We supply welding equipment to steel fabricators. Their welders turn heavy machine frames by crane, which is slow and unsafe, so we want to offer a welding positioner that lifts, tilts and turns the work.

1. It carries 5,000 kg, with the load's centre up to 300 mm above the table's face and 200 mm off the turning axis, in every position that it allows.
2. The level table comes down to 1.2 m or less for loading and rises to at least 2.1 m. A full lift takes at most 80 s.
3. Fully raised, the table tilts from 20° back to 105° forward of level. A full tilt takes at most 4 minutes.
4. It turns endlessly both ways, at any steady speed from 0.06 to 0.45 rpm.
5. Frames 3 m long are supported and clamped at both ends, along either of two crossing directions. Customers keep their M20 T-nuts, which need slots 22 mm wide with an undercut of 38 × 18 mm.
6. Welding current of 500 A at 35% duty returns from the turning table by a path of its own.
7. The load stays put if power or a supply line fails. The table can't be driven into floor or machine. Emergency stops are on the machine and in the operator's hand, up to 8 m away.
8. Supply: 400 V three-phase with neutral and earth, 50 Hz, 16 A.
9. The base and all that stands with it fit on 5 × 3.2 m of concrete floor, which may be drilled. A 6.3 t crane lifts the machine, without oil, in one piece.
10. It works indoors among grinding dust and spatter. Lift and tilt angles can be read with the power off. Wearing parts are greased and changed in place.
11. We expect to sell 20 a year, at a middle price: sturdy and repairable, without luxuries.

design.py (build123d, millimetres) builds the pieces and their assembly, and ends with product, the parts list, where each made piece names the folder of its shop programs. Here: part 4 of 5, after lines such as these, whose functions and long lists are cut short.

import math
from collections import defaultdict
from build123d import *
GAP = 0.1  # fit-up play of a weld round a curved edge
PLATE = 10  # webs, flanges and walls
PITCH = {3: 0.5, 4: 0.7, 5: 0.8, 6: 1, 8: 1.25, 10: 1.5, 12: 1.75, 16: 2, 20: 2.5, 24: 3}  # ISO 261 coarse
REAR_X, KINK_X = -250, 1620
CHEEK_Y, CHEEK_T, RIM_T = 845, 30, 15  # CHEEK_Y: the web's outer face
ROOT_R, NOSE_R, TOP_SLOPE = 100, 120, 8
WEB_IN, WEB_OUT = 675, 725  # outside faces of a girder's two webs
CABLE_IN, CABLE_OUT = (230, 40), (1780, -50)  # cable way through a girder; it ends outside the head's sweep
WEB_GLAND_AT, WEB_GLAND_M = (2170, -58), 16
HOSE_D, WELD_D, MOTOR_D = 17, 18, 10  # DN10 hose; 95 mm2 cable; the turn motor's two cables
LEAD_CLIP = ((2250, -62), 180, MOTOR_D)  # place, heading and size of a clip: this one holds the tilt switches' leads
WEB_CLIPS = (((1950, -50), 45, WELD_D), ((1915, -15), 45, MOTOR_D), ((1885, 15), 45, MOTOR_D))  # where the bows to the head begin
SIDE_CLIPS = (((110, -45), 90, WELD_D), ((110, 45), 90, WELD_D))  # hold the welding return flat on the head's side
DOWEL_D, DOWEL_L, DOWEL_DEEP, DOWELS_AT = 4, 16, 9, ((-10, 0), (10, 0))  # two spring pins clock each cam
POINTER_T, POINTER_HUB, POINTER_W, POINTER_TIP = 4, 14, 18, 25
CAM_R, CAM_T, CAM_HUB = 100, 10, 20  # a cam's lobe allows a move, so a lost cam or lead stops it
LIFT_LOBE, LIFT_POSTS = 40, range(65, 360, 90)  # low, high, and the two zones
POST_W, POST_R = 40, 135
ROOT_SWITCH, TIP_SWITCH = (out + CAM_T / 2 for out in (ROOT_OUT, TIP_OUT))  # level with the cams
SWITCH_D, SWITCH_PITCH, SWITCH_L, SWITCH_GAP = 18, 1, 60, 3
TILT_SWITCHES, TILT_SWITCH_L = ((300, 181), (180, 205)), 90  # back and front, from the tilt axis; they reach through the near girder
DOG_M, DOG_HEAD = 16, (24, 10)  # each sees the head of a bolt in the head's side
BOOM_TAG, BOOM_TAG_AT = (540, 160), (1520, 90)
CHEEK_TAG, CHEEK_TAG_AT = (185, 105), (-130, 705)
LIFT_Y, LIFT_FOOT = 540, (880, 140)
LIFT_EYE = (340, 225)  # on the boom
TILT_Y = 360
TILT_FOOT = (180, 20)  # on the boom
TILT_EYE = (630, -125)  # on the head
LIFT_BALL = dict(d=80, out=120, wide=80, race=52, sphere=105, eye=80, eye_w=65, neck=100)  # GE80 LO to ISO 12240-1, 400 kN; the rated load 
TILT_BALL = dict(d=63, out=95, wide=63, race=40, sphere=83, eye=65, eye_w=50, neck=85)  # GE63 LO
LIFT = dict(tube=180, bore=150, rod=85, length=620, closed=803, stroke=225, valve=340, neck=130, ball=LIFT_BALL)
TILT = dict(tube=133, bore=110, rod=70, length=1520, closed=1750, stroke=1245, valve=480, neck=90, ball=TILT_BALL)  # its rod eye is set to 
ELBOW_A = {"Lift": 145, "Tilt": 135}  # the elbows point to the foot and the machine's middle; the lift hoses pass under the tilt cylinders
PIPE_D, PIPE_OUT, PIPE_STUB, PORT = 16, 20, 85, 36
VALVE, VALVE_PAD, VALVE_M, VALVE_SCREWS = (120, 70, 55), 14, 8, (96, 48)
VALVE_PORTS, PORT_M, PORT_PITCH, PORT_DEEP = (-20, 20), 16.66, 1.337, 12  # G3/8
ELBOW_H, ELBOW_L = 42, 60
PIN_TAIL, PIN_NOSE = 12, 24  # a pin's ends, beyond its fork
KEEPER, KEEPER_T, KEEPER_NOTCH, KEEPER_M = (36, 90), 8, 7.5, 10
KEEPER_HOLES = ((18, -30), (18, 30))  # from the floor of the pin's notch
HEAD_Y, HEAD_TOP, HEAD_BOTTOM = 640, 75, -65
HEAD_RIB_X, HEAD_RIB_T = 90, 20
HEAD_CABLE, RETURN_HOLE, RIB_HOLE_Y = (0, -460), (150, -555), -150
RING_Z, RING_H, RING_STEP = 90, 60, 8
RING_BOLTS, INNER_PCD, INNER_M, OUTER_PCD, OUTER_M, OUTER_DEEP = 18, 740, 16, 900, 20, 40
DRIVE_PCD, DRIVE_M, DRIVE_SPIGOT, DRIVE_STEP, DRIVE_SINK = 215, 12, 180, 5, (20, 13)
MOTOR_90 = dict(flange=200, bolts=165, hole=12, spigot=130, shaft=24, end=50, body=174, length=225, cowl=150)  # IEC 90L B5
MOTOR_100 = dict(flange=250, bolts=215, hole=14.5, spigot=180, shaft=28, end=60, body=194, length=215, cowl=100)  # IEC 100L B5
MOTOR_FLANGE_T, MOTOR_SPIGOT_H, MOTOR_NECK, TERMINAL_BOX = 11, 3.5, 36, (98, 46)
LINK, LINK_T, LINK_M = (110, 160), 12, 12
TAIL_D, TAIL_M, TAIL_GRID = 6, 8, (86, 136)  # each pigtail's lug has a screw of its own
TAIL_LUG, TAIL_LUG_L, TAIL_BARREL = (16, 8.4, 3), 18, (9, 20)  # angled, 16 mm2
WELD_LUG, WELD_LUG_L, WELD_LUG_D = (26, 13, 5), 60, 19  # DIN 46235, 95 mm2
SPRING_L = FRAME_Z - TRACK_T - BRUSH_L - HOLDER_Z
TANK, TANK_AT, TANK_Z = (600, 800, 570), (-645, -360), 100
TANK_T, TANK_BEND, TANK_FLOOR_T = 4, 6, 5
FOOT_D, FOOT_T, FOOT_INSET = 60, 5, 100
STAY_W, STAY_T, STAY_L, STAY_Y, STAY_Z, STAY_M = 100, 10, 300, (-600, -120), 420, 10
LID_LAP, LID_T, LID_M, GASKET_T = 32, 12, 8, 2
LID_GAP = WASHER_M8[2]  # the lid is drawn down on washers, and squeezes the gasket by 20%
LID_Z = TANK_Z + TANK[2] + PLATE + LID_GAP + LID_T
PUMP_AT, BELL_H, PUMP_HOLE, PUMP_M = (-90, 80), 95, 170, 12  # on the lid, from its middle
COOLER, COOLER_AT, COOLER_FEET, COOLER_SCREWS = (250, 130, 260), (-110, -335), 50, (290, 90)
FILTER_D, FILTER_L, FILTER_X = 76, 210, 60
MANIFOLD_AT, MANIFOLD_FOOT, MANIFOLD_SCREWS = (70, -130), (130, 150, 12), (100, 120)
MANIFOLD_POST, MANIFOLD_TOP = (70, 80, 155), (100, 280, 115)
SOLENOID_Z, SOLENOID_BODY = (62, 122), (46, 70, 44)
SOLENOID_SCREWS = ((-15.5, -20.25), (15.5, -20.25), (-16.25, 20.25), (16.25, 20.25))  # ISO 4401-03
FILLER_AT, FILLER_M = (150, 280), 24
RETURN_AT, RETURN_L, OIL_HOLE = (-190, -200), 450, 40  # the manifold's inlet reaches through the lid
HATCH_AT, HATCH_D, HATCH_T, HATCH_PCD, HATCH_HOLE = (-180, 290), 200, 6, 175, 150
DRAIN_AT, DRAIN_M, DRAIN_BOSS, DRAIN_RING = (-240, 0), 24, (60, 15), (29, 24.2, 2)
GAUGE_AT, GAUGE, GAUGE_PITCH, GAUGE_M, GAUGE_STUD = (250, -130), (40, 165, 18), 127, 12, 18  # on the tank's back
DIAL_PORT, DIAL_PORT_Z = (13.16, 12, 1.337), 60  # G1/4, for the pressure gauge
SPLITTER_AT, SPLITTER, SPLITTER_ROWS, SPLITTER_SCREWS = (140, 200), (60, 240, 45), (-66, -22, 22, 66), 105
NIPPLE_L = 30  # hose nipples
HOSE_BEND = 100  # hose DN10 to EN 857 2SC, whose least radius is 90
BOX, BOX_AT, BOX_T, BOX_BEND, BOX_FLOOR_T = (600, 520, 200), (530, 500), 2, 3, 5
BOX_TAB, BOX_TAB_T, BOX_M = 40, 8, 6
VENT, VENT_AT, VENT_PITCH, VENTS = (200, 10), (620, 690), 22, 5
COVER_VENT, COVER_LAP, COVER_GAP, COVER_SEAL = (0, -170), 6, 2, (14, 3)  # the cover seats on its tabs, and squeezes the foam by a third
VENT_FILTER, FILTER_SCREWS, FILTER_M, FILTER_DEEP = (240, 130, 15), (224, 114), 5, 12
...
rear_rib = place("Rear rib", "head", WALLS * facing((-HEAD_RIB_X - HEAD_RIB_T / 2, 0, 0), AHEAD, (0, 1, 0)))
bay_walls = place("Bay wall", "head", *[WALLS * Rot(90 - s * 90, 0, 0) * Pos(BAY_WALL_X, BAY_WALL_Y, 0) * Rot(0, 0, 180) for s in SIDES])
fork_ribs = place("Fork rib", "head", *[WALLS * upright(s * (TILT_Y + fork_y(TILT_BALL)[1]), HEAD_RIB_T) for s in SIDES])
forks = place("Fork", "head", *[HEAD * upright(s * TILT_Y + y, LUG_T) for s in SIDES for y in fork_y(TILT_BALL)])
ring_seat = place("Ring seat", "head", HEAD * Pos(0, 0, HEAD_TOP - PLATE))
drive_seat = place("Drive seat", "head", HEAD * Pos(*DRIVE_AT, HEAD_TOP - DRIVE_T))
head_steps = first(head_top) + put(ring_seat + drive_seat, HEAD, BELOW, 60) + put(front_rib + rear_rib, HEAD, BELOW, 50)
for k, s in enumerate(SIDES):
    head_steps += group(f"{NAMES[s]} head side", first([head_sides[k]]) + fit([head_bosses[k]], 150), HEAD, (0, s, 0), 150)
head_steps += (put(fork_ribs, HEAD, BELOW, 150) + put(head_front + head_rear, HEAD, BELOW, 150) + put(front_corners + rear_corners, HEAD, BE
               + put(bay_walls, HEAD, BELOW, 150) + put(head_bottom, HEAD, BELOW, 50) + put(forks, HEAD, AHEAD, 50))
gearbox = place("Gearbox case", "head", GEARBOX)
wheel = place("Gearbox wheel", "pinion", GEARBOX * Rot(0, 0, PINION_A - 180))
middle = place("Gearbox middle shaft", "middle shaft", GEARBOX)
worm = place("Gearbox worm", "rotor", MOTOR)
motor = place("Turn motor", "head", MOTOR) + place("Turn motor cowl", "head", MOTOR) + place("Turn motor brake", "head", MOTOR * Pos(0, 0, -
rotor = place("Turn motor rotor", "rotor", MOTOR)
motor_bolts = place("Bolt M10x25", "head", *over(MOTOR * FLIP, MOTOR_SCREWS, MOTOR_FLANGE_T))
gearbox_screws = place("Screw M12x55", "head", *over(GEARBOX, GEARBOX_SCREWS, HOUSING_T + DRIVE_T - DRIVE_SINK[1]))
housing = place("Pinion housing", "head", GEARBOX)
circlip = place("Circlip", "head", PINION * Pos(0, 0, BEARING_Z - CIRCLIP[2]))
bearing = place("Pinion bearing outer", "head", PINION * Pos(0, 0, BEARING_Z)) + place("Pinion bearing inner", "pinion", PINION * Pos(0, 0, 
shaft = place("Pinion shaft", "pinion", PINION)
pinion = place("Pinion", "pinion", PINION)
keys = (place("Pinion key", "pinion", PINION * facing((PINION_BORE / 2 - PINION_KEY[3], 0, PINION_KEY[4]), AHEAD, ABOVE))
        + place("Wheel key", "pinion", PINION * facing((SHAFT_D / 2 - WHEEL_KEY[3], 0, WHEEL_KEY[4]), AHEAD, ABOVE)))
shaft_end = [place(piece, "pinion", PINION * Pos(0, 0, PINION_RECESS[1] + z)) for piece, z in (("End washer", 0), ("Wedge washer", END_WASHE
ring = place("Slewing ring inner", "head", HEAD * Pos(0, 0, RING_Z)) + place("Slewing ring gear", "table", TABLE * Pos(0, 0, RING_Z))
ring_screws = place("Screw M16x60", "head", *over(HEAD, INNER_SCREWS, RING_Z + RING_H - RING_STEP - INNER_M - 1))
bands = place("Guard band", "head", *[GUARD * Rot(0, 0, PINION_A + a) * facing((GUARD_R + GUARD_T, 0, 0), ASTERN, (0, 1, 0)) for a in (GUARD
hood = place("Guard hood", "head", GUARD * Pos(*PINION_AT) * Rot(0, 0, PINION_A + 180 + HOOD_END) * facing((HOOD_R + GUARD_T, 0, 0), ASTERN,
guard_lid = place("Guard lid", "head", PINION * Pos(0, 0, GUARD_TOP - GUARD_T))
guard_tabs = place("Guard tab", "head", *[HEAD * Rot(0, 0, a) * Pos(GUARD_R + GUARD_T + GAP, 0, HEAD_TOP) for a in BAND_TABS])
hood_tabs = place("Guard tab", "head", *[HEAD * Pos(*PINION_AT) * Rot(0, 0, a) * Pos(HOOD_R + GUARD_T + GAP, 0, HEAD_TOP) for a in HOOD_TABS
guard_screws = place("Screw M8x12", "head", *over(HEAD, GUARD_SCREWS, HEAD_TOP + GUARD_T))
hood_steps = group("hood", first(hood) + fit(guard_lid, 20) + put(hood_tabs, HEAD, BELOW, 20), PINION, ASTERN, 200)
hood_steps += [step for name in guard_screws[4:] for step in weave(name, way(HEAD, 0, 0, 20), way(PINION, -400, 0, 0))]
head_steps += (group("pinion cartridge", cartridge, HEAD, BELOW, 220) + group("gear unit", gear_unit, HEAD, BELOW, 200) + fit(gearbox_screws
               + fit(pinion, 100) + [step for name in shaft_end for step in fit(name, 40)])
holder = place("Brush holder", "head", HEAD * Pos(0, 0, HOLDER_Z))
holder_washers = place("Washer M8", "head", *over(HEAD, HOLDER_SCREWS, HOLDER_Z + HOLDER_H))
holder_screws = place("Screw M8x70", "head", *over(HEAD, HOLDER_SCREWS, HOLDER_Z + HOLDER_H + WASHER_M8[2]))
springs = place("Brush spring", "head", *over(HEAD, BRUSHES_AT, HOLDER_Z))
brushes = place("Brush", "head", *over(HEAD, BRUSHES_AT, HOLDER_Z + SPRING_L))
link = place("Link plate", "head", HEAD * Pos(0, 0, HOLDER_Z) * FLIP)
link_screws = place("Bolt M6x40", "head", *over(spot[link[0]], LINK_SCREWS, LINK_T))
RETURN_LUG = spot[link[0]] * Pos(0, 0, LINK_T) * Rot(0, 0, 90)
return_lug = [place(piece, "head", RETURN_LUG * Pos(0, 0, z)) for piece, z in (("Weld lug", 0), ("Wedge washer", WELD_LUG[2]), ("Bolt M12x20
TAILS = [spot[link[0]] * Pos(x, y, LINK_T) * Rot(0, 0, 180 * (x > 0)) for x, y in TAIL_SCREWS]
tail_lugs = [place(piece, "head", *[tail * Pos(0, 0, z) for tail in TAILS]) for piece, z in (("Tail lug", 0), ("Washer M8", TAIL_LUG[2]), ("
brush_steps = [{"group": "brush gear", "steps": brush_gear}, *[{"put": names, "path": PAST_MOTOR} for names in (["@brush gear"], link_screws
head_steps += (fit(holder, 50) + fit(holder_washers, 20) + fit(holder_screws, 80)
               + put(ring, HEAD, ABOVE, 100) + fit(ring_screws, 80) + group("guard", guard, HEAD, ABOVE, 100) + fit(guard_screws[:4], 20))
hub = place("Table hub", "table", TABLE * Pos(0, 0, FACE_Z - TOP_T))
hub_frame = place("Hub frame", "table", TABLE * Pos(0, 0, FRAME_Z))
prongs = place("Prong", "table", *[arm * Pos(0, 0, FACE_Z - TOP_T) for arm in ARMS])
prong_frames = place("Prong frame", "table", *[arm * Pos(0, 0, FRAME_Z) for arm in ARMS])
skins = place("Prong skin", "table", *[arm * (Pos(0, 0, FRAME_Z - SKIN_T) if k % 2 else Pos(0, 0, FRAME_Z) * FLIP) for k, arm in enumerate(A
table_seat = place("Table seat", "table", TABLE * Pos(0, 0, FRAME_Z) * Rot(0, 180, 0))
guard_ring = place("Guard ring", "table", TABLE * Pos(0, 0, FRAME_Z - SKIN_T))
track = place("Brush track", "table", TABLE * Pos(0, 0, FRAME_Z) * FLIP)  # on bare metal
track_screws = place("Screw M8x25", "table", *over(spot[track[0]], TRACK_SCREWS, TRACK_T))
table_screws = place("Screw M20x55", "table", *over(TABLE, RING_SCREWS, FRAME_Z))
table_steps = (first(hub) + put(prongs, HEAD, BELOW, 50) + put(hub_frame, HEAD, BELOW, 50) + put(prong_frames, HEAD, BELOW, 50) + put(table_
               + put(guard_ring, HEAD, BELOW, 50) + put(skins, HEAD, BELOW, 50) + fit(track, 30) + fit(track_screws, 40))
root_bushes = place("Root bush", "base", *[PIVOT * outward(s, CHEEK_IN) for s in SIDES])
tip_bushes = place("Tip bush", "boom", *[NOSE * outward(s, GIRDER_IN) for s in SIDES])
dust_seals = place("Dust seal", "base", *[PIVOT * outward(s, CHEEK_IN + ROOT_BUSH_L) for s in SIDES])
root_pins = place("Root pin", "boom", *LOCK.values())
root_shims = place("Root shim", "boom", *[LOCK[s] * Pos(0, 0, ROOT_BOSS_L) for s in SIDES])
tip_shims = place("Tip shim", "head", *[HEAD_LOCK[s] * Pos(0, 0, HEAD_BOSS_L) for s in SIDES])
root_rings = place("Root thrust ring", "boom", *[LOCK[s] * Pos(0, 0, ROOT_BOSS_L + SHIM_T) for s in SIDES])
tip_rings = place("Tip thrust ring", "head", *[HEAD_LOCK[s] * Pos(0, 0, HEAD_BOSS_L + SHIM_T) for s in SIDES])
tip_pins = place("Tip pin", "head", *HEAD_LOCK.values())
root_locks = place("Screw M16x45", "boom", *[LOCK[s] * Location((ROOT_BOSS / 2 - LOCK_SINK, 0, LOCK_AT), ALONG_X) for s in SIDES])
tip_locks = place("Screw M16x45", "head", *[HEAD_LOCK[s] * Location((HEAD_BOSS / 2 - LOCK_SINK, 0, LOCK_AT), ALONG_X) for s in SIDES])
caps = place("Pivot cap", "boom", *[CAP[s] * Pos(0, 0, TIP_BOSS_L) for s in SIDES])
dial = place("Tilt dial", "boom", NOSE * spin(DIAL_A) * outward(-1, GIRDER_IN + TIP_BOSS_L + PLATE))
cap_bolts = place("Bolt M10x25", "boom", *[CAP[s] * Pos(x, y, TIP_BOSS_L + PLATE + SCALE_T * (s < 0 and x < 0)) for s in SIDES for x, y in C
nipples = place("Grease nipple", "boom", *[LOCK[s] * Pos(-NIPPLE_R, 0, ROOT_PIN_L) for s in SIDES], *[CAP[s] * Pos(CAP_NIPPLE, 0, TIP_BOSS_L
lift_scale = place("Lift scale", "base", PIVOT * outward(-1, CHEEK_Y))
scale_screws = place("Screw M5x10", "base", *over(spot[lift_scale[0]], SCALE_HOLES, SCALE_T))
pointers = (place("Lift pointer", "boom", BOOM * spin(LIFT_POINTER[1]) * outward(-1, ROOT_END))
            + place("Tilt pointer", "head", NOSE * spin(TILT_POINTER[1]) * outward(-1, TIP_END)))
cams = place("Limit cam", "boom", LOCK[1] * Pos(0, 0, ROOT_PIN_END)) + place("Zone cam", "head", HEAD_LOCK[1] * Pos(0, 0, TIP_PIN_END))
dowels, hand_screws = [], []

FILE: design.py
for body, hand, cam, pin in zip(("boom", "head"), pointers, cams, (root_pins[1], tip_pins[1])):
    dowels += place("Spring pin", body, *over(spot[cam], DOWELS_AT, -DOWEL_L / 2))
    hand_screws += place("Screw M8x16", body, spot[hand] * Pos(0, 0, POINTER_T)) + place("Screw M8x20", body, spot[cam] * Pos(0, 0, CAM_T))
    join("press", dowels[-2:], [pin])
switches, switch_nuts = [], []
for body, posts, out in (("base", lift_posts, ROOT_SWITCH), ("boom", tilt_posts, TIP_SWITCH)):
    switches += place("Limit switch", body, *[post * facing((CAM_R + SWITCH_GAP, out, 0), AHEAD, (0, 1, 0)) for post in posts])
    switch_nuts += place("Switch nut", body, *[post * facing((POST_R + PLATE, out, 0), AHEAD, (0, 1, 0)) for post in posts])
SIDE_FACE, WEB_FACE, WEB_BACK = outward(-1, HEAD_Y), outward(-1, WEB_OUT), outward(1, -WEB_IN)
dogs = place("Bolt M16x25", "head", *over(HEAD * SIDE_FACE, DOGS))
switches += place("Tilt switch", "boom", *over(BOOM * SIDE_FACE, TILT_SWITCH_AT, DOG_HEAD[1] + SWITCH_GAP))
switch_nuts += place("Switch nut", "boom", *over(BOOM * WEB_FACE, TILT_SWITCH_AT))
blanks = place("Blanking plug", "boom", *[BOOM * side_at(at) * outward(1, WEB_OUT) for at in TILT_SWITCH_AT])

tags = (place("Boom plate", "boom", BOOM * side_at(BOOM_TAG_AT) * spin(-TOP_SLOPE) * outward(-1, WEB_OUT))
        + place("Cheek plate", "base", side_at(CHEEK_TAG_AT) * outward(-1, CHEEK_Y)))
join("glue", tags, [outer_webs[0], cheeks[0]], each=True)
web_glands = place("Web gland", "boom", *[BOOM * side_at(WEB_GLAND_AT) * outward(s, WEB_OUT) for s in SIDES])
cable_entry = place("Cable entry", "base", WALL_BACK * Pos(*WALL_CABLE, PLATE / 2))
web_grommets = place("Grommet", "boom", *[BOOM * side_at(at) * outward(-s, -WEB_IN - PLATE / 2) for s in SIDES for at in (CABLE_IN, CABLE_OUT)])
head_grommets = place("Grommet", "head", HEAD * Pos(*HEAD_CABLE, HEAD_BOTTOM + PLATE / 2) * FLIP, HEAD * Pos(*RETURN_HOLE, HEAD_TOP - PLATE / 2))
join("snap", cable_entry + web_grommets + head_grommets, rear_wall + [web for web in inner_webs for _ in SIDES] + head_bottom + head_top, each=True)


def pinned(frame, side, y, body, keeper_side, ball):
    """The pin through an eye, with its keeper, screws and nipple, all from the machine's middle."""
    centre, half = frame * spin(KEEPER_A[keeper_side]) * outward(-side, -y), fork_half(ball)
    pin, keeper = place("Lift pin" if ball is LIFT_BALL else "Cylinder pin", body, centre), place("Keeper", body, centre * Pos(notch(ball), 0, half))
    screws = place("Screw M10x25", body, *over(spot[keeper[0]], KEEPER_HOLES, KEEPER_T))
    inward, clear = way(centre, 0, 0, 100), way(frame, *((0, 0, 300) if body == "base" else (300, 0, -300)))
    steps = fit(pin, 2 * half + 35) + weave(keeper[0], way(centre, 15, 0, 0), inward, clear) + weave(screws[0], inward, clear) + weave(screws[1], inward, clear)
    return steps + fit(place("Grease nipple", body, centre * Pos(0, 0, half + PIN_NOSE)), 20)


def cylinder(kind, size, frame, length, side, carriers):
    """A cylinder with its eye bearings, holding valve and hose elbows: its steps on the bench, and its hose ends."""
    tube_body, rod_body = (f"{NAMES[side]} {kind.lower()} {part}" for part in ("barrel", "rod"))
    ends = [frame, frame * Pos(length, 0, 0)]
    halves = place(f"{kind} barrel", tube_body, ends[0]) + place(f"{kind} rod", rod_body, ends[1])
    steps, eye = first(halves), "Lift eye" if size is LIFT else "Eye"
    for end, half, body, carrier in zip(ends, halves, (tube_body, rod_body), carriers):
        rings = place(f"{eye} race", body, end * outward(side, 0)) + place(f"{eye} ball", carrier, end * outward(side, 0))
        join("press", rings[:1], [half])
        steps += fit(rings, 80)
    seat = frame * Pos(size["valve"], 0, -size["tube"] / 2 - VALVE_PAD) * FLIP
    elbows = [seat * Pos(x, 0, VALVE[2]) * Rot(0, 0, ELBOW_A[kind] * side) for x in VALVE_PORTS]
    steps += (fit(place("Holding valve", tube_body, seat), 60) + fit(place("Screw M8x65", tube_body, *over(seat, grid_of(*VALVE_SCREWS), VALVE[2])), 70)
              + fit(place("Hose elbow", tube_body, *elbows), 20))
    return steps, [(tube_body, elbow * Pos(ELBOW_L, 0, ELBOW_H - 12)) for elbow in elbows]


LIFT_LINE = {s: Pos(0, s * LIFT_Y, 0) * toward(LIFT_FOOT, EYE_ON_BASE) for s in SIDES}
TILT_LINE = {s: BOOM * Pos(0, s * TILT_Y, 0) * toward(TILT_FOOT, EYE_ON_BOOM) for s in SIDES}
lift_steps, lift_pins, tilt_steps, hose_ends, slings = [], [], [], {}, []
for s in SIDES:
    steps, lift_ends = cylinder("Lift", LIFT, LIFT_LINE[s], LIFT_OPEN, s, ("base", "boom"))
    lift_steps += group(f"{NAMES[s]} lift cylinder", steps, WORLD, ABOVE, 200) + pinned(side_at(LIFT_FOOT), s, LIFT_Y, "base", "base", LIFT_BALL)
    lift_pins += pinned(BOOM * side_at(LIFT_EYE), s, LIFT_Y, "boom", "rib", LIFT_BALL)
    steps, tilt_ends = cylinder("Tilt", TILT, TILT_LINE[s], TILT_OPEN, s, ("boom", "head"))
    hose_ends[s] = lift_ends + tilt_ends
    tube_body, rod_body = f"{NAMES[s]} tilt barrel", f"{NAMES[s]} tilt rod"
    bellows = place("Bellows", rod_body, TILT_LINE[s] * Pos(TILT["length"], 0, 0))
    steps[0]["put"] += bellows  # the cylinder is sold with its bellows fitted
    slings.append([bellows[0], tube_body, rod_body])
    tilt_steps += (group(f"{NAMES[s]} tilt cylinder", steps, TILT_LINE[s], BELOW, 200) + pinned(BOOM * side_at(TILT_FOOT), s, TILT_Y, "boom", "lug", TILT_BALL)
                   + pinned(HEAD * side_at(TILT_EYE), s, TILT_Y, "head", "fork", TILT_BALL))

# Power unit
TANK_BASE = Pos(*TANK_AT, TANK_Z)
PUMP = LID * Pos(*PUMP_AT)
PUMP_MOTOR = PUMP * Pos(0, 0, BELL_H) * Rot(0, 0, 180) * FLIP
COOLING = LID * Pos(*COOLER_AT)
VALVES = LID * Pos(*MANIFOLD_AT)
SOLENOIDS = [VALVES * facing((MANIFOLD_POST[0] / 2, 0, z), AHEAD, ABOVE) for z in SOLENOID_Z]
LID_LUG = LID * Pos(*LID_EARTH)
tank_floor = place("Tank floor", "base", TANK_BASE * Pos(0, 0, -TANK_FLOOR_T))
shells = [name for piece, a in (("Tank shell", 0), ("Gauge shell", 180)) for name in place(piece, "base", TANK_BASE * Rot(0, 0, a) * facing((TANK[0] / 2, GAP / 2, TANK[2] / 2), ASTERN, (0, 1, 0)))]
level_gauge = place("Level gauge", "base", spot[shells[1]] * Pos(*GAUGE_AT) * FLIP)
gauge_nuts = place("Nut M12", "base", *over(spot[shells[1]], GAUGE_HOLES, TANK_T))
DRAIN = spot[tank_floor[0]] * Pos(*DRAIN_AT) * FLIP
drain = [place(piece, "base", DRAIN * Pos(0, 0, z)) for piece, z in (("Drain boss", 0), ("Sealing ring", DRAIN_BOSS[1]), ("Drain plug", DRAIN_BOSS[1] + DRAIN_RING[2]))]
tank_rim = place("Tank rim", "base", TANK_BASE * Pos(0, 0, TANK[2]))
feet = place("Tank foot", "base", *over(WORLD, grid_of(TANK[0] - 2 * FOOT_INSET, TANK[1] - 2 * FOOT_INSET, TANK_AT)))
stays = place("Tank stay", "base", *[facing((REAR_X - PLATE, y, STAY_Z - STAY_L / 2), ASTERN, ABOVE) for y in STAY_Y])
stay_screws = place("Screw M10x20", "base", *over(WALL_FRONT, STAY_SCREWS))
gasket = place("Tank gasket", "base", LID * Pos(0, 0, -LID_T - LID_GAP))
lid_washers = place("Washer M8", "base", *over(LID, LID_SCREWS, -LID_T - LID_GAP))
lid = place("Tank lid", "base", LID * Pos(0, 0, -LID_T))
lid_screws = place("Screw M8x25", "base", *over(LID, LID_SCREWS))
pump = place("Pump", "base", PUMP * Rot(0, 0, 180))
pump_motor = place("Pump motor", "base", PUMP_MOTOR) + place("Pump motor rotor", "base", PUMP_MOTOR) + place("Pump motor cowl", "base", PUMP_MOTOR)
pump_screws = place("Screw M12x120", "base", *over(LID, PUMP_SCREWS, BELL_H + MOTOR_FLANGE_T))
cooler = (place("Oil cooler", "base", COOLING) + place("Oil cooler fan", "base", COOLING * Pos(0, FAN_DEEP - COOLER[1] / 2, COOLER_MID) * Rot(90, 0, 0))
          + place("Return filter", "base", COOLING * Pos(FILTER_X, 0, COOLER_TOP)))
manifold = place("Manifold", "base", VALVES)
pressure_gauge = place("Pressure gauge", "base", VALVES * Location((-MANIFOLD_TOP[0] / 2, 0, MANIFOLD_Z + DIAL_PORT_Z), (0, -90, 0)))
hatch = place("Cleaning cover", "base", LID * Pos(*HATCH_AT))
hatch_screws = place("Screw M8x16", "base", *over(LID, HATCH_SCREWS, HATCH_T))
unit_screws = (place("Screw M8x16", "base", *over(LID, UNIT_SCREWS[:4], FOOT_H)) + place("Screw M8x25", "base", *over(LID, UNIT_SCREWS[4:], MANIFOLD_FOOT[2])))
solenoids = place("Solenoid valve", "base", *SOLENOIDS)
solenoid_screws = place("Screw M5x50", "base", *[at for valve in SOLENOIDS for at in over(valve, SOLENOID_SCREWS, SOLENOID_BODY[2])])
filler = place("Filler cap", "base", LID * Pos(*FILLER_AT))
return_pipe = place("Return pipe", "base", LID * Pos(*RETURN_AT))
splitter = place("Splitter", "base", WALL_FRONT * Pos(*SPLITTER_AT))
splitter_screws = place("Screw M8x55", "base", *over(WALL_FRONT, SPLITTER_HOLES, SPLITTER[2]))
weld(shells, tank_floor + tank_rim)
weld(shells[:1], shells[1:])
weld(shells[::-1], stays, each=True)
weld(tank_floor, feet + drain[0])
lid_steps = (first(lid) + fit(pump + return_pipe, 600) + put(pump_motor, WORLD, ABOVE, 100) + flange_screws(pump_screws, point(PUMP, 0, 0, BELL_H + MOTOR_FLANGE_T), 125)
             + fit(manifold, 60) + fit(unit_screws[4:], 40) + fit(pressure_gauge, 15) + put(cooler, WORLD, (0, -1, 0), 200) + fit(unit_screws[:4], 30) + fit(solenoids, 50) + fit(solenoid_screws, 60)
             + fit(filler, 30) + fit(hatch, 20) + fit(hatch_screws, 30) + earth_point("base", LID_LUG))  # on a stand, where the pump's hose is tightened from below
power_steps = (first(tank_floor) + put(feet + drain[0], WORLD, BELOW, 50) + put(shells[:1], WORLD, ABOVE, 50) + put(shells[1:], WORLD, (0, -1, 0), 50) + put(stays, WORLD, AHEAD, 50) + fit(tank_rim, 50)
               + fit(drain[1], 20) + fit(drain[2], 20) + fit(level_gauge, 30) + fit(gauge_nuts, 20) + fit(gasket, 50) + fit(lid_washers, 20) + group("lid", lid_steps, WORLD, ABOVE, 600) + fit(lid_screws, 40))

# Control box
devices = [name for piece, size in (("Inverter", INVERTER), ("Supply", SUPPLY), ("Breaker", BREAKER), ("Contactor", CONTACTOR), ("Safety relay", SAFETY))
           for name in place(piece, "base", behind(*DEVICE_AT[size]))]
din_rail = place("DIN rail", "base", behind(*DIN_AT))
din_screws = place("Screw M5x10", "base", *[behind(y, z, DIN_T) for y, z in DIN_HOLES])
device_screws = place("Screw M5x12", "base", *[behind(y, z, 4) for y, z in DEVICE_SCREWS])
standoffs = place("Standoff", "base", *[behind(y, z) for y, z in BOARD_SCREWS])
board = place("Relay board", "base", behind(*BOARD_AT, STANDOFF_H))
board_screws = place("Screw M3x6", "base", *[behind(y, z, STANDOFF_H + BOARD_T) for y, z in BOARD_SCREWS])
ENTRIES = [BOX_FLOOR * Pos(x, 0, 0) * FLIP for x in GLAND_X + SOCKET_X]
glands = (place("Box gland", "base", *ENTRIES[:4]) + place("Mains inlet", "base", ENTRIES[4]) + place("Pendant gland", "base", ENTRIES[5]) + place("Control socket", "base", ENTRIES[6]))
BOX_SIDE = spot[box_hood[0]] * Rot(0, 0, -90) * Rot(0, 180, 0)
main_switch = place("Main switch", "base", BOX_SIDE * Pos(0, MAIN_SWITCH_Z, 0)) + place("Main contacts", "base", BOX_SIDE * Pos(0, MAIN_SWITCH_Z, -BOX_T))
pendant = place("Pendant", "base", BOX_SIDE * Pos(0, PENDANT_Z, 0))
magnets = place("Pendant magnet", "base", *over(spot[pendant[0]], MAGNETS_AT))
filters = place("Vent filter", "base", behind(*VENT_AT), COVER * Pos(*COVER_VENT) * FLIP)
filter_screws = place("Screw M5x20", "base", *over(WALL_FRONT, grid_of(*FILTER_SCREWS, VENT_AT))) + place("Screw M5x10", "base", *over(COVER, grid_of(*FILTER_SCREWS, COVER_VENT), BOX_T))
EARTH = {name: behind(*at) for name, at in EARTH_AT.items()}
HEAD_LUG = HEAD * Pos(*HEAD_EARTH, HEAD_BOTTOM) * Rot(0, 0, 180) * FLIP
BOOM_LUG = BOOM * side_at(BOOM_EARTH) * spin(180) * outward(-1, -WEB_IN)
COVER_LUG = COVER * Pos(*COVER_EARTH) * FLIP
weld_socket = place("Weld socket", "base", behind(*WELD_SOCKET_AT))
cover = place("Box cover", "base", COVER)
box_gasket = place("Box gasket", "base", COVER * Pos(0, 0, -COVER_SEAL[1]))
cover_screws = place("Screw M6x10", "base", *over(COVER, COVER_SCREWS, BOX_T))
cover_stud = place("Screw M6x10", "base", COVER * Pos(*COVER_EARTH, BOX_T))
stop = place("Stop button", "base", COVER * Pos(*STOP_AT, BOX_T)) + place("Stop contacts", "base", COVER * Pos(*STOP_AT))
join("snap", devices[2:], din_rail)
join("glue", box_gasket, cover)
join("glue", magnets, pendant)
join("magnet", magnets, box_hood)
cover_steps = (first(cover) + fit(box_gasket, 20, BELOW) + fit(filters[1:], 20) + fit(filter_screws[4:], 20) + fit(stop[:1], 30) + fit(stop[1:], 30, BELOW)
               + fit(cover_stud, 20) + earth_point("base", COVER_LUG, clamp="Nut M6"))
box_steps = (fit(filters[:1], 250) + fit(filter_screws[:4], 30) + fit(din_rail, 250) + fit(din_screws, 250) + fit(devices, 250) + fit(device_screws, 250) + fit(standoffs, 250) + fit(board, 250)
             + fit(board_screws, 250) + earth_point("base", *EARTH.values(), travel=250) + fit(glands, 20) + fit(main_switch[:1], 30) + weave(main_switch[1], way(BOX_SIDE, 0, 0, -BOX_TAB - PLATE), (-BOX[2], 0, 0))
             + fit(weld_socket, 30) + group("box cover", cover_steps, WORLD, ASTERN, 100) + fit(cover_screws, 20) + group("pendant", first(pendant) + fit(magnets, 20, BELOW), BOX_SIDE, ABOVE, 30))
boom_steps += fit(tip_bushes, 90) + fit(web_grommets, 30) + earth_point("boom", BOOM_LUG) + clipped("boom", BOOM, WEB_BACK, *WEB_CLIPS)
head_steps += fit(head_grommets, 30) + earth_point("head", HEAD_LUG) + fit(dogs, 30) + clipped("head", HEAD, SIDE_FACE, *SIDE_CLIPS)

order += (fit(root_bushes, 100) + fit(cable_entry, 30) + group("power unit", power_steps, WORLD, ASTERN, 100) + fit(stay_screws, 30) + fit(splitter, 50) + fit(splitter_screws, 70)
          + box_steps + lift_steps + group("boom", boom_steps, LIFT_LINE[1], AHEAD, 60) + put(root_shims, WORLD, ABOVE, 450) + put(root_rings, WORLD, ABOVE, 450) + fit(root_pins, 280) + fit(dust_seals, 40) + fit(root_locks, 60) + lift_pins
          + group("head", head_steps, HEAD, ABOVE, 300) + put(tip_shims, HEAD, ABOVE, 200) + put(tip_rings, HEAD, ABOVE, 200) + fit(tip_pins, 250) + fit(tip_locks, 100)
          + tilt_steps + group("table", table_steps, HEAD, ABOVE, 100) + fit(table_screws, 130) + brush_steps + hood_steps + fit(caps, 40) + fit(dial, 40) + fit(cap_bolts, 40) + fit(nipples, 20)
          + fit(lift_scale, 20) + fit(scale_screws, 20) + fit(dowels, 20) + fit(pointers + cams, 20) + fit(hand_screws, 30) + fit(switches[:-2], 60) + fit(switches[-2:], TILT_SWITCH_L) + fit(switch_nuts, 30)
          + fit(blanks, 20) + fit(tags, 50) + fit(web_glands, 20) + clipped("boom", BOOM, WEB_FACE, LEAD_CLIP))



def via(body, frame, at, along):
    return [body, list(point(frame, *at)), list(way(frame, *along).normalized())]


def fixed(at, along):
    return via("base", WORLD, at, along)


def leaving(frame, body="base"):
    return via(body, frame, (0, 0, 0), ABOVE)


def entering(frame, body="base"):
    return via(body, frame, (0, 0, 0), BELOW)


def backwards(stations):
    return [[body, at, [-v for v in along]] for body, at, along in reversed(stations)]


def cable(d, *stations, finish="black rubber"):
    return {"d": d, "finish": finish, "through": list(stations)}


def terminal(size, column, row):
    return behind(*DEVICE_AT[size]) * Pos(column * size[0] / 4, row * size[1] * 0.425, size[2] * 0.6)

def block(name):
    return behind(*BOARD_AT, STANDOFF_H) * Pos(*TERMINALS[name], BOARD_T)


def strap(d, start, end, depth, finish="grey plastic"):
    """A wire that arches from one terminal to another, depth behind the wall."""
    middle, across = (start.position + end.position) / 2, end.position - start.position
    return cable(d, leaving(start), fixed((REAR_X - PLATE - depth, middle.Y, middle.Z), (0, across.Y, across.Z)), entering(end), finish=finish)


def out_of_box(start, entry, depth):
    """From a terminal down through an entry in the box's floor."""
    return [leaving(start), fixed((REAR_X - PLATE - depth, (start.position.Y + entry.position.Y) / 2, start.position.Z - 50), BELOW),
            via("base", entry, (0, 0, -THREAD_L), ABOVE), via("base", entry, (0, 0, 32), ABOVE)]


def through_wall(start, lane, depth):
    """From a terminal through its hole of the entry in the rear wall."""
    y, z = WALL_CABLE[0] + lane[0], WALL_CABLE[1] + lane[1]
    return [leaving(start), fixed((REAR_X - PLATE - depth, (start.position.Y + y) / 2, (start.position.Z + z) / 2), (0, y - start.position.Y, z - start.position.Z)),
            fixed((REAR_X - 2 * PLATE, y, z), AHEAD), fixed((REAR_X + PLATE, y, z), AHEAD)]


def into_girder(side, lane):
    """Along the rear wall, by a slack loop under the root tube, and up the inside of a girder."""
    x, z, slant = CABLE_IN[0], CABLE_IN[1] + lane, (1, side, 0)
    inside = side * (WEB_IN + WEB_OUT) / 2
    return [fixed((-170 + lane, side * 500, 330), (0, side, -0.3)), fixed((0, side * 630, 240 - lane), AHEAD), via("boom", BOOM, (x - 100, side * 625, z - 70), (1, 0, 1.5)),
            via("boom", BOOM, (x, side * (WEB_IN + PLATE / 2), z), slant), via("boom", BOOM, (x + 70, inside, z), AHEAD), via("boom", BOOM, (CABLE_OUT[0] - 70, inside, CABLE_OUT[1] + lane), AHEAD)]


def out_of_girder(side, lane):
    return via("boom", BOOM, (CABLE_OUT[0], side * (WEB_IN + PLATE / 2), CABLE_OUT[1] + lane), (1, -side, 0))


def through_clip(body, frame, face, clip):
    at, heading, d = clip
    x, z = polar(1, heading)
    return [body, list(point(clip_frame(frame, clip, face), 0, 0, d / 2)), list(way(frame, x, 0, z))]


def bow(y):
    """Slack for the whole tilt, behind the girder and outside the head's sweep. From here a cable hangs free, always on the head's underside."""
    return [via("boom", BOOM, (x, y, z), along) for x, z, along in BOW]


def arch(nipple, heading):
    """A hose's half turn, up from a nipple and down again."""
    frame = nipple * Rot(0, 0, heading)
    return [leaving(frame), via("base", frame, (HOSE_BEND, 0, HOSE_BEND), AHEAD), via("base", frame, (2 * HOSE_BEND, 0, 0), BELOW)]


BOW = ((2030, 130, AHEAD), (2110, 85, (1, 0, -1.5)))
FAR, NEAR = (0, 1, 0), (0, -1, 0)
# Oil: strainer, pump, manifold (check, relief at 21 MPa, and a bypass that unloads the pump while both valves are centred), solenoid valves, splitter, holding valves, cylinders;
# back through filter, cooler and down pipe. A second relief holds the tilt cylinders' push to 13 MPa, 124 kN each; they buckle at 432.
hoses = []
for k, row in enumerate(SPLITTER_ROWS):
    z, (x_out, z_out) = SPLITTER_AT[1] + row, MANIFOLD_ROWS[k]
    top = point(VALVES, x_out, MANIFOLD_TOP[1] / 2 + NIPPLE_L, MANIFOLD_Z + z_out)
    hoses.append(cable(HOSE_D, fixed(top, FAR), fixed((top.X, -20, top.Z), FAR), fixed((-570 + 40 * k, SPLITTER_AT[0], 680), BELOW), fixed((-570 + 40 * k, SPLITTER_AT[0], z + 160), BELOW),
                       fixed((REAR_X - NIPPLE_L, SPLITTER_AT[0], z), AHEAD)))
    for s in SIDES:
        body, end = hose_ends[s][k]
        tee = (REAR_X + SPLITTER[2] / 2, SPLITTER_AT[0] + s * (SPLITTER[0] / 2 + NIPPLE_L), z)
        loop = fixed((700 + 40 * k, s * 170, z + 20), (1, s * 0.7, 0)) if k < 2 else fixed((380, s * 60, z - 60), (1, 0, 0))
        hoses.append(cable(HOSE_D, fixed(tee, (0, s, 0)), fixed((-110, SPLITTER_AT[0] + s * 170, z), AHEAD), loop, via(body, end, (0, 0, 0), ASTERN)))
FILTER_TOP, COOLER_OUT = COOLING * Pos(FILTER_X, 0, COOLER_TOP + FILTER_D + 2 * PLATE + NIPPLE_L), COOLING * Pos(-COOLER[0] / 3, 0, COOLER_TOP + NIPPLE_L)
hoses += [
    cable(HOSE_D, via("base", PUMP, (45, 0, -100), AHEAD), *backwards(arch(VALVES * Pos(0, 0, -215) * FLIP, -90)), via("base", VALVES, (0, 0, -LID_T - NIPPLE_L), ABOVE)),
    cable(HOSE_D, via("base", VALVES, (0, -MANIFOLD_TOP[1] / 2 - NIPPLE_L, MANIFOLD_Z + PORT), NEAR), via("base", VALVES, (50, -270, 290), (0.6, 0, 1)), *backwards(arch(FILTER_TOP, -20))),
    cable(HOSE_D, *arch(COOLER_OUT, 90), via("base", LID, (*RETURN_AT, NIPPLE_L), BELOW)),
]

TURN_BOX = MOTOR * Pos(0, MOTOR_90["body"] / 2 + TERMINAL_BOX[1], -MOTOR_FLANGE_T - MOTOR_NECK - PLATE - TERMINAL_BOX[0] / 2) * Rot(-90, 0, 0)
PUMP_BOX = PUMP_MOTOR * Pos(0, MOTOR_100["body"] / 2 + TERMINAL_BOX[1], -MOTOR_FLANGE_T - MOTOR_NECK - PLATE - TERMINAL_BOX[0] / 2) * Rot(-90, 0, 0)
PLUGS = [valve * Pos(0, 70, SOLENOID_BODY[2] + 28) for valve in SOLENOIDS]
BOX_Z = BOX_AT[1] - BOX[1] / 2


def to_power_unit(entry, x, y):
    """From a gland under the box, and up past the tank's far edge."""
    return [fixed(((entry.position.X + x) / 2, entry.position.Y - 60, BOX_Z - 130), (x - entry.position.X, -120, 0)), fixed((x, y, BOX_Z + 60), ABOVE), fixed((x, y, LID_Z), ABOVE)]


def to_turn_motor(start, k):
    s = SIDES[1 - k]
    lane = 14 * s
    x, y = HEAD_CABLE[0] + lane, HEAD_CABLE[1]
    return cable(MOTOR_D, *through_wall(start, MOTOR_LANES[k], 170), fixed((-170 + lane, 190, 350), NEAR), *into_girder(-1, 16 + 5 * s), out_of_girder(-1, 15 - 5 * s),
                 through_clip("boom", BOOM, WEB_BACK, WEB_CLIPS[1 + k]), *bow(-610 + 14 * k), via("head", HEAD, (75 + lane, y - 110, -210), (0, 0.5, 1)),
                 via("head", HEAD, (x, y, HEAD_BOTTOM - 5), ABOVE), via("head", HEAD, (x, y, HEAD_BOTTOM + 15), ABOVE),
                 via("head", HEAD, (x, y + 100, 10), FAR), via("head", HEAD, (-90 + lane, -190, -70), (-1, 0.5, -0.7)), entering(TURN_BOX * Pos(0, lane, 0), "head"))


def to_switch(k):
    """A switch's lead: round the far cheek's front, or up a girder and out by its gland."""
    name, lane = SWITCHES[k], 5 * (k % 4) - 8
    start, tail = through_wall(block(name), LANES[name], 60), spot[switches[k]] * Pos(0, 0, SWITCH_L if k < 6 else TILT_SWITCH_L)
    if k < 4:
        y = CHEEK_Y + ROOT_SWITCH + 15
        end, way_round = (LIFT_POSTS[k] - 360, -1) if k else (LIFT_POSTS[k], 1)
        arc = [via("base", PIVOT * spin(a), (193 + lane, y, 0), (0, 0, way_round)) for a in reversed(range(end - 10 * way_round, 30 * way_round - 30, -45 * way_round))]
        return cable(LANE_D, *start, fixed((-190, 600, 300 + lane), FAR), fixed((150, 760, 240 + lane), AHEAD), fixed((640, 760, 240 + lane), AHEAD), fixed((700, 825, 240 + lane), FAR),
                     fixed((640, y, 240 + lane), ASTERN), fixed((300, y, 240 + lane), ASTERN), *arc, entering(tail), finish="grey plastic")
    side, half = (1, -1)[k > 5], SIDES[k % 2]
    gland = BOOM * side_at(WEB_GLAND_AT) * outward(side, WEB_OUT) * Pos(0, 2 * half, 0)
    across = [fixed((-190, 200, 290 + lane), NEAR)] * (side < 0)
    clip = [through_clip("boom", BOOM, WEB_FACE, (LEAD_CLIP[0], 0, MOTOR_D))] * (side < 0)
    return cable(4, *start, *across, *into_girder(side, 3 * half - 17), via("boom", gland, (-25, 0, -32), AHEAD), via("boom", gland, (0, 0, -9), ABOVE), via("boom", gland, (0, 0, 26), ABOVE),
                 *clip, via("boom", tail, (0, 0, 12), BELOW), entering(tail, "boom"), finish="light grey plastic")


def to_brush(tail, screw_at):
    """A pigtail: down through its spring and the link plate, and back up into its lug."""
    plate, (x, y) = spot[link[0]], min(BRUSHES_AT, key=lambda at: math.dist(at, screw_at))
    turn = LINK_T + TAIL_BARREL[1]
    return cable(TAIL_D, via("head", plate, (x, y, -SPRING_L), ABOVE), via("head", plate, (x, y, turn), ABOVE), via("head", plate, (x, (y + screw_at[1]) / 2, turn + 3 * TAIL_D), (0, y, 0)),
                 entering(tail * Pos(TAIL_LUG_L, 0, TAIL_BARREL[1]), "head"), finish="copper")


def earth_lead(name, at, along, end):
    """From a lug on the rear wall, by way of a point that is measured from the lug."""
    return cable(4, leaving(EARTH[name] * LUG_END), via("base", EARTH[name], at, along), end, finish="green plastic")


MAIN_TERMINALS = [spot[main_switch[1]] * Pos(0, s * 15, -65) * FLIP for s in SIDES]
NEUTRAL = MAIN_TERMINALS[1] * Pos(18, 0)
PENDANT_END = spot[pendant[0]] * Location((0, -PENDANT[1] / 2 - NIPPLE_L, PENDANT[2] / 2), ALONG_Y)
LUG_END = Location((LUG_L, 0, TAG_THICK + 2.5), ALONG_X)

# Supply rails
#   400 V 3N~ 16 A: mains inlet, lockable main switch, breaker; then the contactor with its overload relay, and the inverter.
#   230 V 2.2 A: one pole of the breaker and the main switch's neutral terminal, to the 24 V supply.
#   Earth goes to the rear wall, and from lugs of their own to cover, tank, boom, head, 24 V supply, pump motor, cooler fan and inverter, and from the inverter to the turn motor.
#   24 V 8.8 A: supply to the relay board, fused at 8 A. Behind the safety relay it feeds the pendant's buttons, the contactor's coil, the switches, the valves and the brake.
#   Welding return 600 A at 35% duty: table, brush track, four brushes, their pigtails and lugs, link plate, 95 mm2 cable, socket in the rear wall.
# Loads and inputs
#   Pump motor 3 kW, 6.5 A: contactor, 4 x 2.5 mm2.  Cooler fan 45 W: contactor, 4 x 0.75 mm2.  The pendant's start button pulls the contactor in, and its auxiliary contact holds it.
#   Turn motor 1.5 kW, 3.5 A (the inverter is limited to 3.85): inverter, 4 x 1.5 mm2 screened.  Its brake and its fan, 24 V 1 A each: board relay K5, 4 x 1 mm2.
#   Lift valve and tilt valve, two coils of 24 V 1.25 A each: board relays K1 to K4, 3 x 0.75 mm2 to each valve's twin plug, whose link lead feeds the second coil.
#   Four end switches: each holds the coil of one of K1 to K4 to 0 V.
#   Four zone switches: in each zone either the boom's or the head's holds K6 or K7 in. Down and front need both relays; up and back, which lead away from the floor, need neither.
#   Pendant, on 10 m of 25 x 0.5 mm2: lift, tilt, pump, stop and reset to the board; turn and speed to the inverter.  Pedal: socket, to the inverter.
#   Lift, tilt and turn run only while their button or the pedal is held. Both spring back and nothing latches them; the inverter is set to run only while its run input is closed.
#   The emergency stops on pendant and box lie in both channels of the safety relay. It drops the contactor, the valves and both of the inverter's safe-torque-off inputs, and the spring brake closes.
#   It comes back only by the reset button, with the contactor open; the pump then needs its start button, and the inverter a fresh run command.
cables = hoses + [
    cable(10, *backwards(out_of_box(MAIN_TERMINALS[0], ENTRIES[4], 170)[:3])),
    cable(10, leaving(MAIN_TERMINALS[1]), fixed((REAR_X - PLATE - 110, ON_RAIL[BREAKER] + 25, DIN_AT[1] + 60), BELOW), entering(terminal(BREAKER, 0, -1))),
    cable(4, *backwards(out_of_box(EARTH["mains"] * LUG_END, ENTRIES[4], 60)[:3]), finish="green plastic"),
    cable(4, *through_wall(EARTH["head"] * LUG_END, LANES["head"], 70), *into_girder(1, 0), out_of_girder(1, 0), *bow(610), entering(HEAD_LUG * LUG_END, "head"), finish="green plastic"),
    cable(4, *through_wall(EARTH["boom"] * LUG_END, LANES["boom"], 50), *into_girder(1, 7)[:2], entering(BOOM_LUG * LUG_END, "boom"), finish="green plastic"),
    cable(4, leaving(EARTH["cover"] * LUG_END), fixed((REAR_X - BOX[2] / 2, EARTH_AT["cover"][0] - 90, BOX_Z + 30), ASTERN), entering(COVER_LUG * LUG_END), finish="green plastic"),
    cable(4, leaving(EARTH["tank"] * LUG_END), via("base", LID_LUG, (90, -60, 25), ASTERN), entering(LID_LUG * LUG_END), finish="green plastic"),
    strap(8, terminal(BREAKER, 1, 1), terminal(CONTACTOR, -1, 1), 110),
    strap(8, terminal(BREAKER, -1, 1), terminal(INVERTER, 1, 1), 140),
    strap(6, terminal(BREAKER, 0, 1), terminal(SUPPLY, -1, 1), 150),
    strap(6, terminal(SUPPLY, 0, -1), block("supply"), 60),
    strap(5, block("contactor"), terminal(CONTACTOR, 1, 1), 165),
    strap(5, block("inverter"), terminal(INVERTER, 1, -1), 160),
    strap(7, block("safety"), terminal(SAFETY, 0, 1), 135),
    strap(5, terminal(SAFETY, 0, -1), terminal(INVERTER, 0, 1), 175),
    cable(5, leaving(block("stop")), via("base", COVER, (STOP_AT[0] + 130, STOP_AT[1] - 80, -30), (-1, 0.5, 0)), via("base", COVER, (STOP_AT[0] + 15, STOP_AT[1], -25), ASTERN), finish="grey plastic"),
    *[cable(6, *out_of_box(start, ENTRIES[5], depth)[:3], finish="grey plastic") for start, depth in ((block("pendant"), 150), (block("pendant stop"), 165), (terminal(INVERTER, -1, 1), 180))],
    cable(13, via("base", ENTRIES[5], (0, 0, -THREAD_L), ABOVE), via("base", ENTRIES[5], (0, 0, 32), ABOVE), fixed((PENDANT_END.position.X, 750, 80), FAR), entering(PENDANT_END)),

    cable(6, *out_of_box(terminal(INVERTER, -1, -1), ENTRIES[6], 140)[:3], finish="grey plastic"),
    cable(11, *out_of_box(terminal(CONTACTOR, 0, -1), ENTRIES[3], 110), *to_power_unit(ENTRIES[3], -735, 110), entering(PUMP_BOX)),
    cable(7, *out_of_box(terminal(CONTACTOR, 1, -1), ENTRIES[2], 100), *to_power_unit(ENTRIES[2], -910, 110), via("base", COOLING, (-155, 200, 100), NEAR),
          via("base", COOLING, (-COOLER[0] / 2, 0, 100), AHEAD)),
    *[cable(7, *out_of_box(block(name), entry, 70), *to_power_unit(entry, -400 + 25 * k, 100), via("base", plug, (0, 120, 60), NEAR), entering(plug))
      for k, (name, entry, plug) in enumerate(zip(("lift valve", "tilt valve"), ENTRIES, PLUGS))],
    to_turn_motor(terminal(INVERTER, 0, -1), 0),
    to_turn_motor(block("brake"), 1),
    *[to_switch(k) for k in range(len(SWITCHES))],
    cable(WELD_D, via("base", WALL_FRONT, (*WELD_SOCKET_AT, 4), ABOVE), fixed((-170, 20, 400), (0, -1, -0.3)), *into_girder(-1, -3), out_of_girder(-1, -8),
          through_clip("boom", BOOM, WEB_BACK, WEB_CLIPS[0]), *bow(-630), via("head", HEAD, (100, -630, -150), (0.2, -0.35, 1)), *[through_clip("head", HEAD, SIDE_FACE, clip) for clip in SIDE_CLIPS],
          via("head", HEAD, (RETURN_HOLE[0] - 20, RETURN_HOLE[1] - 46, HEAD_TOP + 48), (0.5, 1, 0)), via("head", HEAD, (*RETURN_HOLE, HEAD_TOP - PLATE), BELOW),
          via("head", HEAD, (RETURN_HOLE[0], RETURN_HOLE[1] + 80, 0), FAR), via("head", HEAD, (RETURN_HOLE[0], RIB_HOLE_Y - 90, 5), FAR), via("head", HEAD, (HEAD_RIB_X, RIB_HOLE_Y, 5), (-1, 0.3, 0)),
          via("head", RETURN_LUG, (WELD_LUG_L, 0, WELD_LUG_D / 2), (-1, 0, -0.5))),
    *[to_brush(tail, at) for tail, at in zip(TAILS, TAIL_SCREWS)],
    *[cable(5, *[via("base", valve, (0, s * 56, SOLENOID_BODY[2] + 18), FAR) for s in SIDES]) for valve in SOLENOIDS],
    cable(4, leaving(NEUTRAL), via("base", terminal(SUPPLY, 0, 1), (-60, 20, 60), AHEAD), entering(terminal(SUPPLY, 0, 1)), finish="blue plastic"),
    earth_lead("inverter", (25, 25, 110), FAR, entering(terminal(INVERTER, 0, -1))),
    earth_lead("supply", (95, 10, 60), AHEAD, entering(terminal(SUPPLY, 1, 1))),
    *[earth_lead(name, (65, -15, 45), (0.5, -1, 1), via("base", entry, (0, 0, -THREAD_L), ABOVE)) for name, entry in (("pump", ENTRIES[3]), ("fan", ENTRIES[2]))],
]

# Materials, finishes and ratings

BLUE, NAVY, S355, S235 = "#1559a8 paint", "#252f78 paint", "structural steel S355", "mild steel S235"
MADE = {
    (S355, BLUE): ["Rail", "Leg", "Rail web", "Leg web", "Sill web", "Sill deck", "Leg cap", "Cross web", "Cross flange", "Gusset", "Sole plate", "Kink pad", "Foot pad", "Cheek", "Cheek rim", "Cheek boss", "Rear wall", "Top bar",
                   "Base lug", "Centre rib", "Cheek post", "Boom post", "Inner web", "Outer web", "Top flange", "Root flange", "Lower flange", "Root boss", "Tip boss", "Root tube", "Cross beam", "Brace",
                   "Deck", "Back plate", "Lift rib", "Tilt lug", "Pivot cap", "Head side", "Head boss", "Head front", "Head rear", "Front corner", "Rear corner", "Head top", "Head bottom", "Front rib",
                   "Rear rib", "Bay wall", "Fork rib", "Fork", "Ring seat", "Drive seat"],
    (S355, "blackened steel"): ["Pinion housing"],
    (S355, "bright steel"): ["Table hub", "Prong"],
    (S355, "black paint"): ["Hub frame", "Prong frame", "Prong skin", "Table seat", "Guard ring", "Tilt pointer"],
    (S235, "black paint"): ["Guard band", "Guard hood", "Guard lid", "Guard tab"],
    (S355, "red paint"): ["Lift pointer"],
    (S235, BLUE): ["Box hood", "Box floor", "Box tab", "Box cover"],
    (S235, NAVY): ["Tank shell", "Gauge shell", "Drain boss", "Tank floor", "Tank rim", "Tank lid", "Tank foot", "Tank stay"],
    (S235, "zinc steel"): ["Limit cam", "Zone cam"],
    (S355, "zinc steel"): ["Keeper", "End washer"],
    ("alloy steel 42CrMo4", BLUE): ["Root pin", "Cylinder pin", "Lift pin"],
    ("alloy steel 42CrMo4", "blackened steel"): ["Tip pin", "Pinion", "Pinion shaft"],
    ("phosphor bronze", "bronze"): ["Root bush", "Tip bush", "Root thrust ring", "Tip thrust ring"],
    ("aluminium 5052-H32", "aluminium"): ["Lift scale", "Tilt dial", "Boom plate", "Cheek plate"],
    ("phenolic laminate", "brown plastic"): ["Brush holder"],
    ("spring steel", "steel"): ["Brush spring"],
    ("brass C360", "brass"): ["Link plate", "Brush track"],
    ("rubber NBR", "black rubber"): ["Tank gasket"],
    ("foam", "black rubber"): ["Box gasket"],
    ("FR4", "green"): ["Relay board"],
}


def thread(male, d, start, end, pitch=None):
    return {"male": male, "d": d, "pitch": pitch or PITCH[d], "from": list(start), "to": list(end)}


def stud(d, deep, pitch):
    return [thread(True, d, (0, 0, 0), (0, 0, -deep), pitch)]


def unit(name, material, finish, grams, threads=(), **more):
    return {"bought": name, "material": material, "finish": finish, "grams": grams, **({"threads": list(threads)} if threads else {}), **more}


def valve_threads(size):
    face = -size["tube"] / 2 - VALVE_PAD
    return [thread(False, VALVE_M, (x, y, face), (x, y, face + VALVE_PAD)) for x, y in grid_of(*VALVE_SCREWS, (size["valve"], 0))]


def standard(name):
    kind, size = name.split()
    return f"{'ISO4017' if kind == 'Bolt' else 'ISO7380' if size in ('M5x10', 'M6x10') else 'ISO4762'} {size}"


LIFT_UNIT, TILT_UNIT = (f"hydraulic cylinder {c['bore']}/{c['rod']} x {c['stroke']}, double acting, eye ends, 250 bar{extra}" for c, extra in ((LIFT, ""), (TILT, ", with adjustable clamped rod eye and rod bellows")))
GEAR_UNIT = "double worm gearbox RV075/150, 400:1, 2670 N m, hollow output 50"
TURN_UNIT = "IEC brake motor 90L B5, 1.5 kW, 1420 rpm, 400 V, with 16 N m spring brake 24 V and forced fan"
PUMP_UNIT = "IEC induction motor 100L B5, 3 kW, 1430 rpm, 400 V"
RING_UNIT = "four-point ball slewing ring bearing 690 x 1020 x 60, 168 teeth of module 6, NBR seals, grease nipples in its bore"
COOLER_UNIT = "oil cooler with fan 400 V 45 W and return filter"
EYE_UNIT, BEARING_UNIT, STOP_UNIT = "spherical plain bearing GE63 LO", "sealed spherical roller bearing BS2-2212-2RS, 60 x 110 x 34", "emergency stop button 22 mm, twist release, 2 NC"
LIFT_EYE_UNIT, MAIN_UNIT = "spherical plain bearing GE80 LO", "main switch, 3 poles and neutral terminal, 400 V 25 A, with padlockable handle, for a 22 mm hole, IP65"
BOUGHT = {
    "Lift barrel": unit(LIFT_UNIT, "steel", BLUE, 56000, valve_threads(LIFT)),
    "Lift rod": unit(LIFT_UNIT, "steel, hard chromed", "chrome", 42000),
    "Tilt barrel": unit(TILT_UNIT, "steel", BLUE, 66000, valve_threads(TILT)),
    "Tilt rod": unit(TILT_UNIT, "steel, hard chromed", "chrome", 56000),
    "Bellows": unit(TILT_UNIT, "fabric", "black fabric", 700, flexible=True),
    "Eye race": unit(EYE_UNIT, "bearing steel 100Cr6", "steel", 600),
    "Eye ball": unit(EYE_UNIT, "bearing steel 100Cr6", "steel", 670),
    "Lift eye race": unit(LIFT_EYE_UNIT, "bearing steel 100Cr6", "steel", 1300),
    "Lift eye ball": unit(LIFT_EYE_UNIT, "bearing steel 100Cr6", "steel", 1300),
    "Root shim": unit("pack of shim rings DIN988 85 x 105, made up to suit", "steel", "bright steel", 92),
    "Tip shim": unit("pack of shim rings DIN988 80 x 100, made up to suit", "steel", "bright steel", 88),
    "Circlip": unit("bore circlip DIN 472 110 x 4, groove 114 x 4.15", "spring steel", "blackened steel", 65),
    "Spring pin": unit("slotted spring pin ISO8752 4 x 16", "spring steel", "blackened steel", 1),
    "Holding valve": unit("dual counterbalance valve, flange mounted, G3/8, 350 bar", "steel", BLUE, 3200,
                          [thread(False, PORT_M, (x, 0, VALVE[2]), (x, 0, VALVE[2] - PORT_DEEP - 2), PORT_PITCH) for x in VALVE_PORTS]),
    "Hose elbow": unit("swivel hose elbow G3/8, DN10, 330 bar", "steel", "zinc steel", 190, stud(PORT_M, PORT_DEEP, PORT_PITCH)),
    "Splitter": unit("hydraulic junction block, 4 x (1 in, 2 out), G3/8, 350 bar", "steel", "zinc steel", 4800),
    "Slewing ring inner": unit(RING_UNIT, "alloy steel 42CrMo4", "blackened steel", 58000),
    "Slewing ring gear": unit(RING_UNIT, "alloy steel 42CrMo4", "blackened steel", 96000, [thread(False, OUTER_M, (x, y, RING_H), (x, y, RING_H - OUTER_DEEP)) for x, y in RING_SCREWS]),
    "Pinion bearing outer": unit(BEARING_UNIT, "bearing steel 100Cr6", "steel", 600),
    "Pinion bearing inner": unit(BEARING_UNIT, "bearing steel 100Cr6", "steel", 700),
    "Pinion key": unit("parallel key DIN6885 A 16 x 10 x 45", "steel C45", "bright steel", 52),
    "Wheel key": unit("parallel key DIN6885 A 14 x 9 x 140", "steel C45", "bright steel", 135),
    "Gearbox case": unit(GEAR_UNIT, "cast iron", BLUE, 64000,
                         [thread(False, DRIVE_M, (x, y, 0), (x, y, -2 * DRIVE_M)) for x, y in DRIVE_SCREWS]
                         + [thread(False, 10, (MOTOR_X, INPUT_AT[0] + y, INPUT_AT[1] + z), (MOTOR_X - 16, INPUT_AT[0] + y, INPUT_AT[1] + z)) for y, z in MOTOR_SCREWS]),
    "Gearbox wheel": unit(GEAR_UNIT, "phosphor bronze", "bronze", 20000),
    "Gearbox middle shaft": unit(GEAR_UNIT, "case-hardening steel 16MnCr5", "steel", 8000),
    "Gearbox worm": unit(GEAR_UNIT, "case-hardening steel 16MnCr5", "steel", 900),
    "Turn motor": unit(TURN_UNIT, "aluminium", BLUE, 11500),
    "Turn motor rotor": unit(TURN_UNIT, "steel C45", "steel", 4500),
    "Turn motor brake": unit(TURN_UNIT, "steel", "zinc steel", 3000),
    "Turn motor cowl": unit(TURN_UNIT, "mild steel", BLUE, 1800),
    "Pump motor": unit(PUMP_UNIT, "aluminium", "#27458f paint", 17000),
    "Pump motor rotor": unit(PUMP_UNIT, "steel C45", "steel", 6500),
    "Pump motor cowl": unit(PUMP_UNIT, "mild steel", "#27458f paint", 800),
    "Pump": unit("gear pump 5.5 cm3, 250 bar, with bell housing, its gasket, coupling and suction strainer", "aluminium", "aluminium", 7500),
    "Oil cooler": unit(COOLER_UNIT, "aluminium", "light grey paint", 6500),
    "Oil cooler fan": unit(COOLER_UNIT, "pa6", "dark grey plastic", 900),
    "Return filter": unit(COOLER_UNIT, "steel", "yellow paint", 1600),
    "Manifold": unit("hydraulic manifold, two ISO 4401-03 stations, with check, bypass and flow valves, main relief 210 bar and port relief 130 bar, rated 250 bar", "steel", "#2a7fc0 paint", 27000,
                     [thread(False, 5, (x, y, z), (x - PLATE, y, z)) for x, y, z in MANIFOLD_HOLES]
                     + [thread(False, DIAL_PORT[0], *[(deep - MANIFOLD_TOP[0] / 2, 0, MANIFOLD_Z + DIAL_PORT_Z) for deep in (0, DIAL_PORT[1] + 2)], DIAL_PORT[2])]),
    "Pressure gauge": unit("glycerine pressure gauge 63, 0 to 400 bar, G1/4 at the back", "stainless steel 304", "stainless steel", 210, stud(*DIAL_PORT)),
    "Level gauge": unit("oil level and temperature gauge, 127 centres, with M12 banjo bolts and seals", "pa6", "black plastic", 210,
                        [thread(True, GAUGE_M, (0, s * GAUGE_PITCH / 2, 0), (0, s * GAUGE_PITCH / 2, -GAUGE_STUD)) for s in SIDES]),
    "Cleaning cover": unit("tank cleaning cover 200, with its gasket", "aluminium", "aluminium", 520),
    "Drain plug": unit("screw plug DIN910 M24x1.5, steel, hexagon head", "steel", "zinc steel", 95, stud(DRAIN_M, 14, GLAND_PITCH)),
    "Sealing ring": unit("flat sealing ring DIN 7603 24 x 29 x 2, copper, for M24", "copper", "copper", 3.6),
    "Solenoid valve": unit("hydraulic solenoid valve 4/3, spring centred, ISO 4401-03, two coils 24 V 30 W", "steel", "black paint", 2000),
    "Filler cap": unit("filler and breather cap M24x1.5", "pa6", "black plastic", 60, stud(FILLER_M, LID_T, GLAND_PITCH)),
    "Inverter": unit("frequency inverter 400 V, 1.5 kW, 4.1 A, with safe torque off", "abs", "dark grey plastic", 1700),
    "Breaker": unit("circuit breaker, 3 poles, 400 V 16 A, for DIN rail", "pa6", "light grey plastic", 360),
    "Safety relay": unit("safety relay 24 V, two channels, monitored reset, 3 NO 6 A, for DIN rail", "pa6", "yellow plastic", 190),
    "DIN rail": unit("DIN rail TH35 x 7.5, 150 long", "steel", "zinc steel", 52),
    "Main switch": unit(MAIN_UNIT, "pa6", "red plastic", 70, [thread(True, 22, (0, 0, -0.5), (0, 0, -13), GLAND_PITCH)]),
    "Main contacts": unit(MAIN_UNIT, "pa6", "grey plastic", 140, [thread(False, 22, (0, 0, 0), (0, 0, -13), GLAND_PITCH)]),
    "Pendant": unit("pendant station 24 V, IP65: emergency stop 2 NC, nine spring-return buttons and a speed knob", "abs", "yellow plastic", 840),
    "Pendant magnet": {"bought": "MAGNET {}x{}".format(*MAGNET)},
    "Vent filter": unit("vent filter 240 x 130 with G3 mat and seal, IP54", "abs", "light grey plastic", 190,
                        [thread(False, FILTER_M, (x, y, 0), (x, y, FILTER_DEEP)) for x, y in grid_of(*FILTER_SCREWS)]),
    "Contactor": unit("contactor 25 A, coil 24 V, with auxiliary and mirror contacts and overload relay 5.5 to 8 A, for DIN rail", "pa6", "light grey plastic", 520),
    "Supply": unit("enclosed power supply 24 V 200 W, 8.8 A, input 230 V", "aluminium", "aluminium", 660),
    "Box gland": unit("cable gland M20 x 1.5", "pa6", "black plastic", 12, stud(GLAND_M, THREAD_L, GLAND_PITCH)),
    "Web gland": unit("brass cable gland M16 x 1.5", "brass", "nickel", 40, stud(WEB_GLAND_M, THREAD_L, GLAND_PITCH)),
    "Control socket": unit("keyed circular socket, 7 pins, M25 x 1.5, for the pedal", "brass", "nickel", 60, stud(SOCKET_M, THREAD_L, GLAND_PITCH)),
    "Pendant gland": unit("cable gland M25 x 1.5", "pa6", "black plastic", 18, stud(SOCKET_M, THREAD_L, GLAND_PITCH)),
    "Blanking plug": unit("blanking plug M18x1", "brass", "nickel", 30, stud(SWITCH_D, THREAD_L, SWITCH_PITCH)),
    "Cable clip": unit("one-hole saddle clip 18, for M5", "steel", "zinc steel", 5),
    "Lead clip": unit("one-hole saddle clip 10, for M5", "steel", "zinc steel", 3.5),
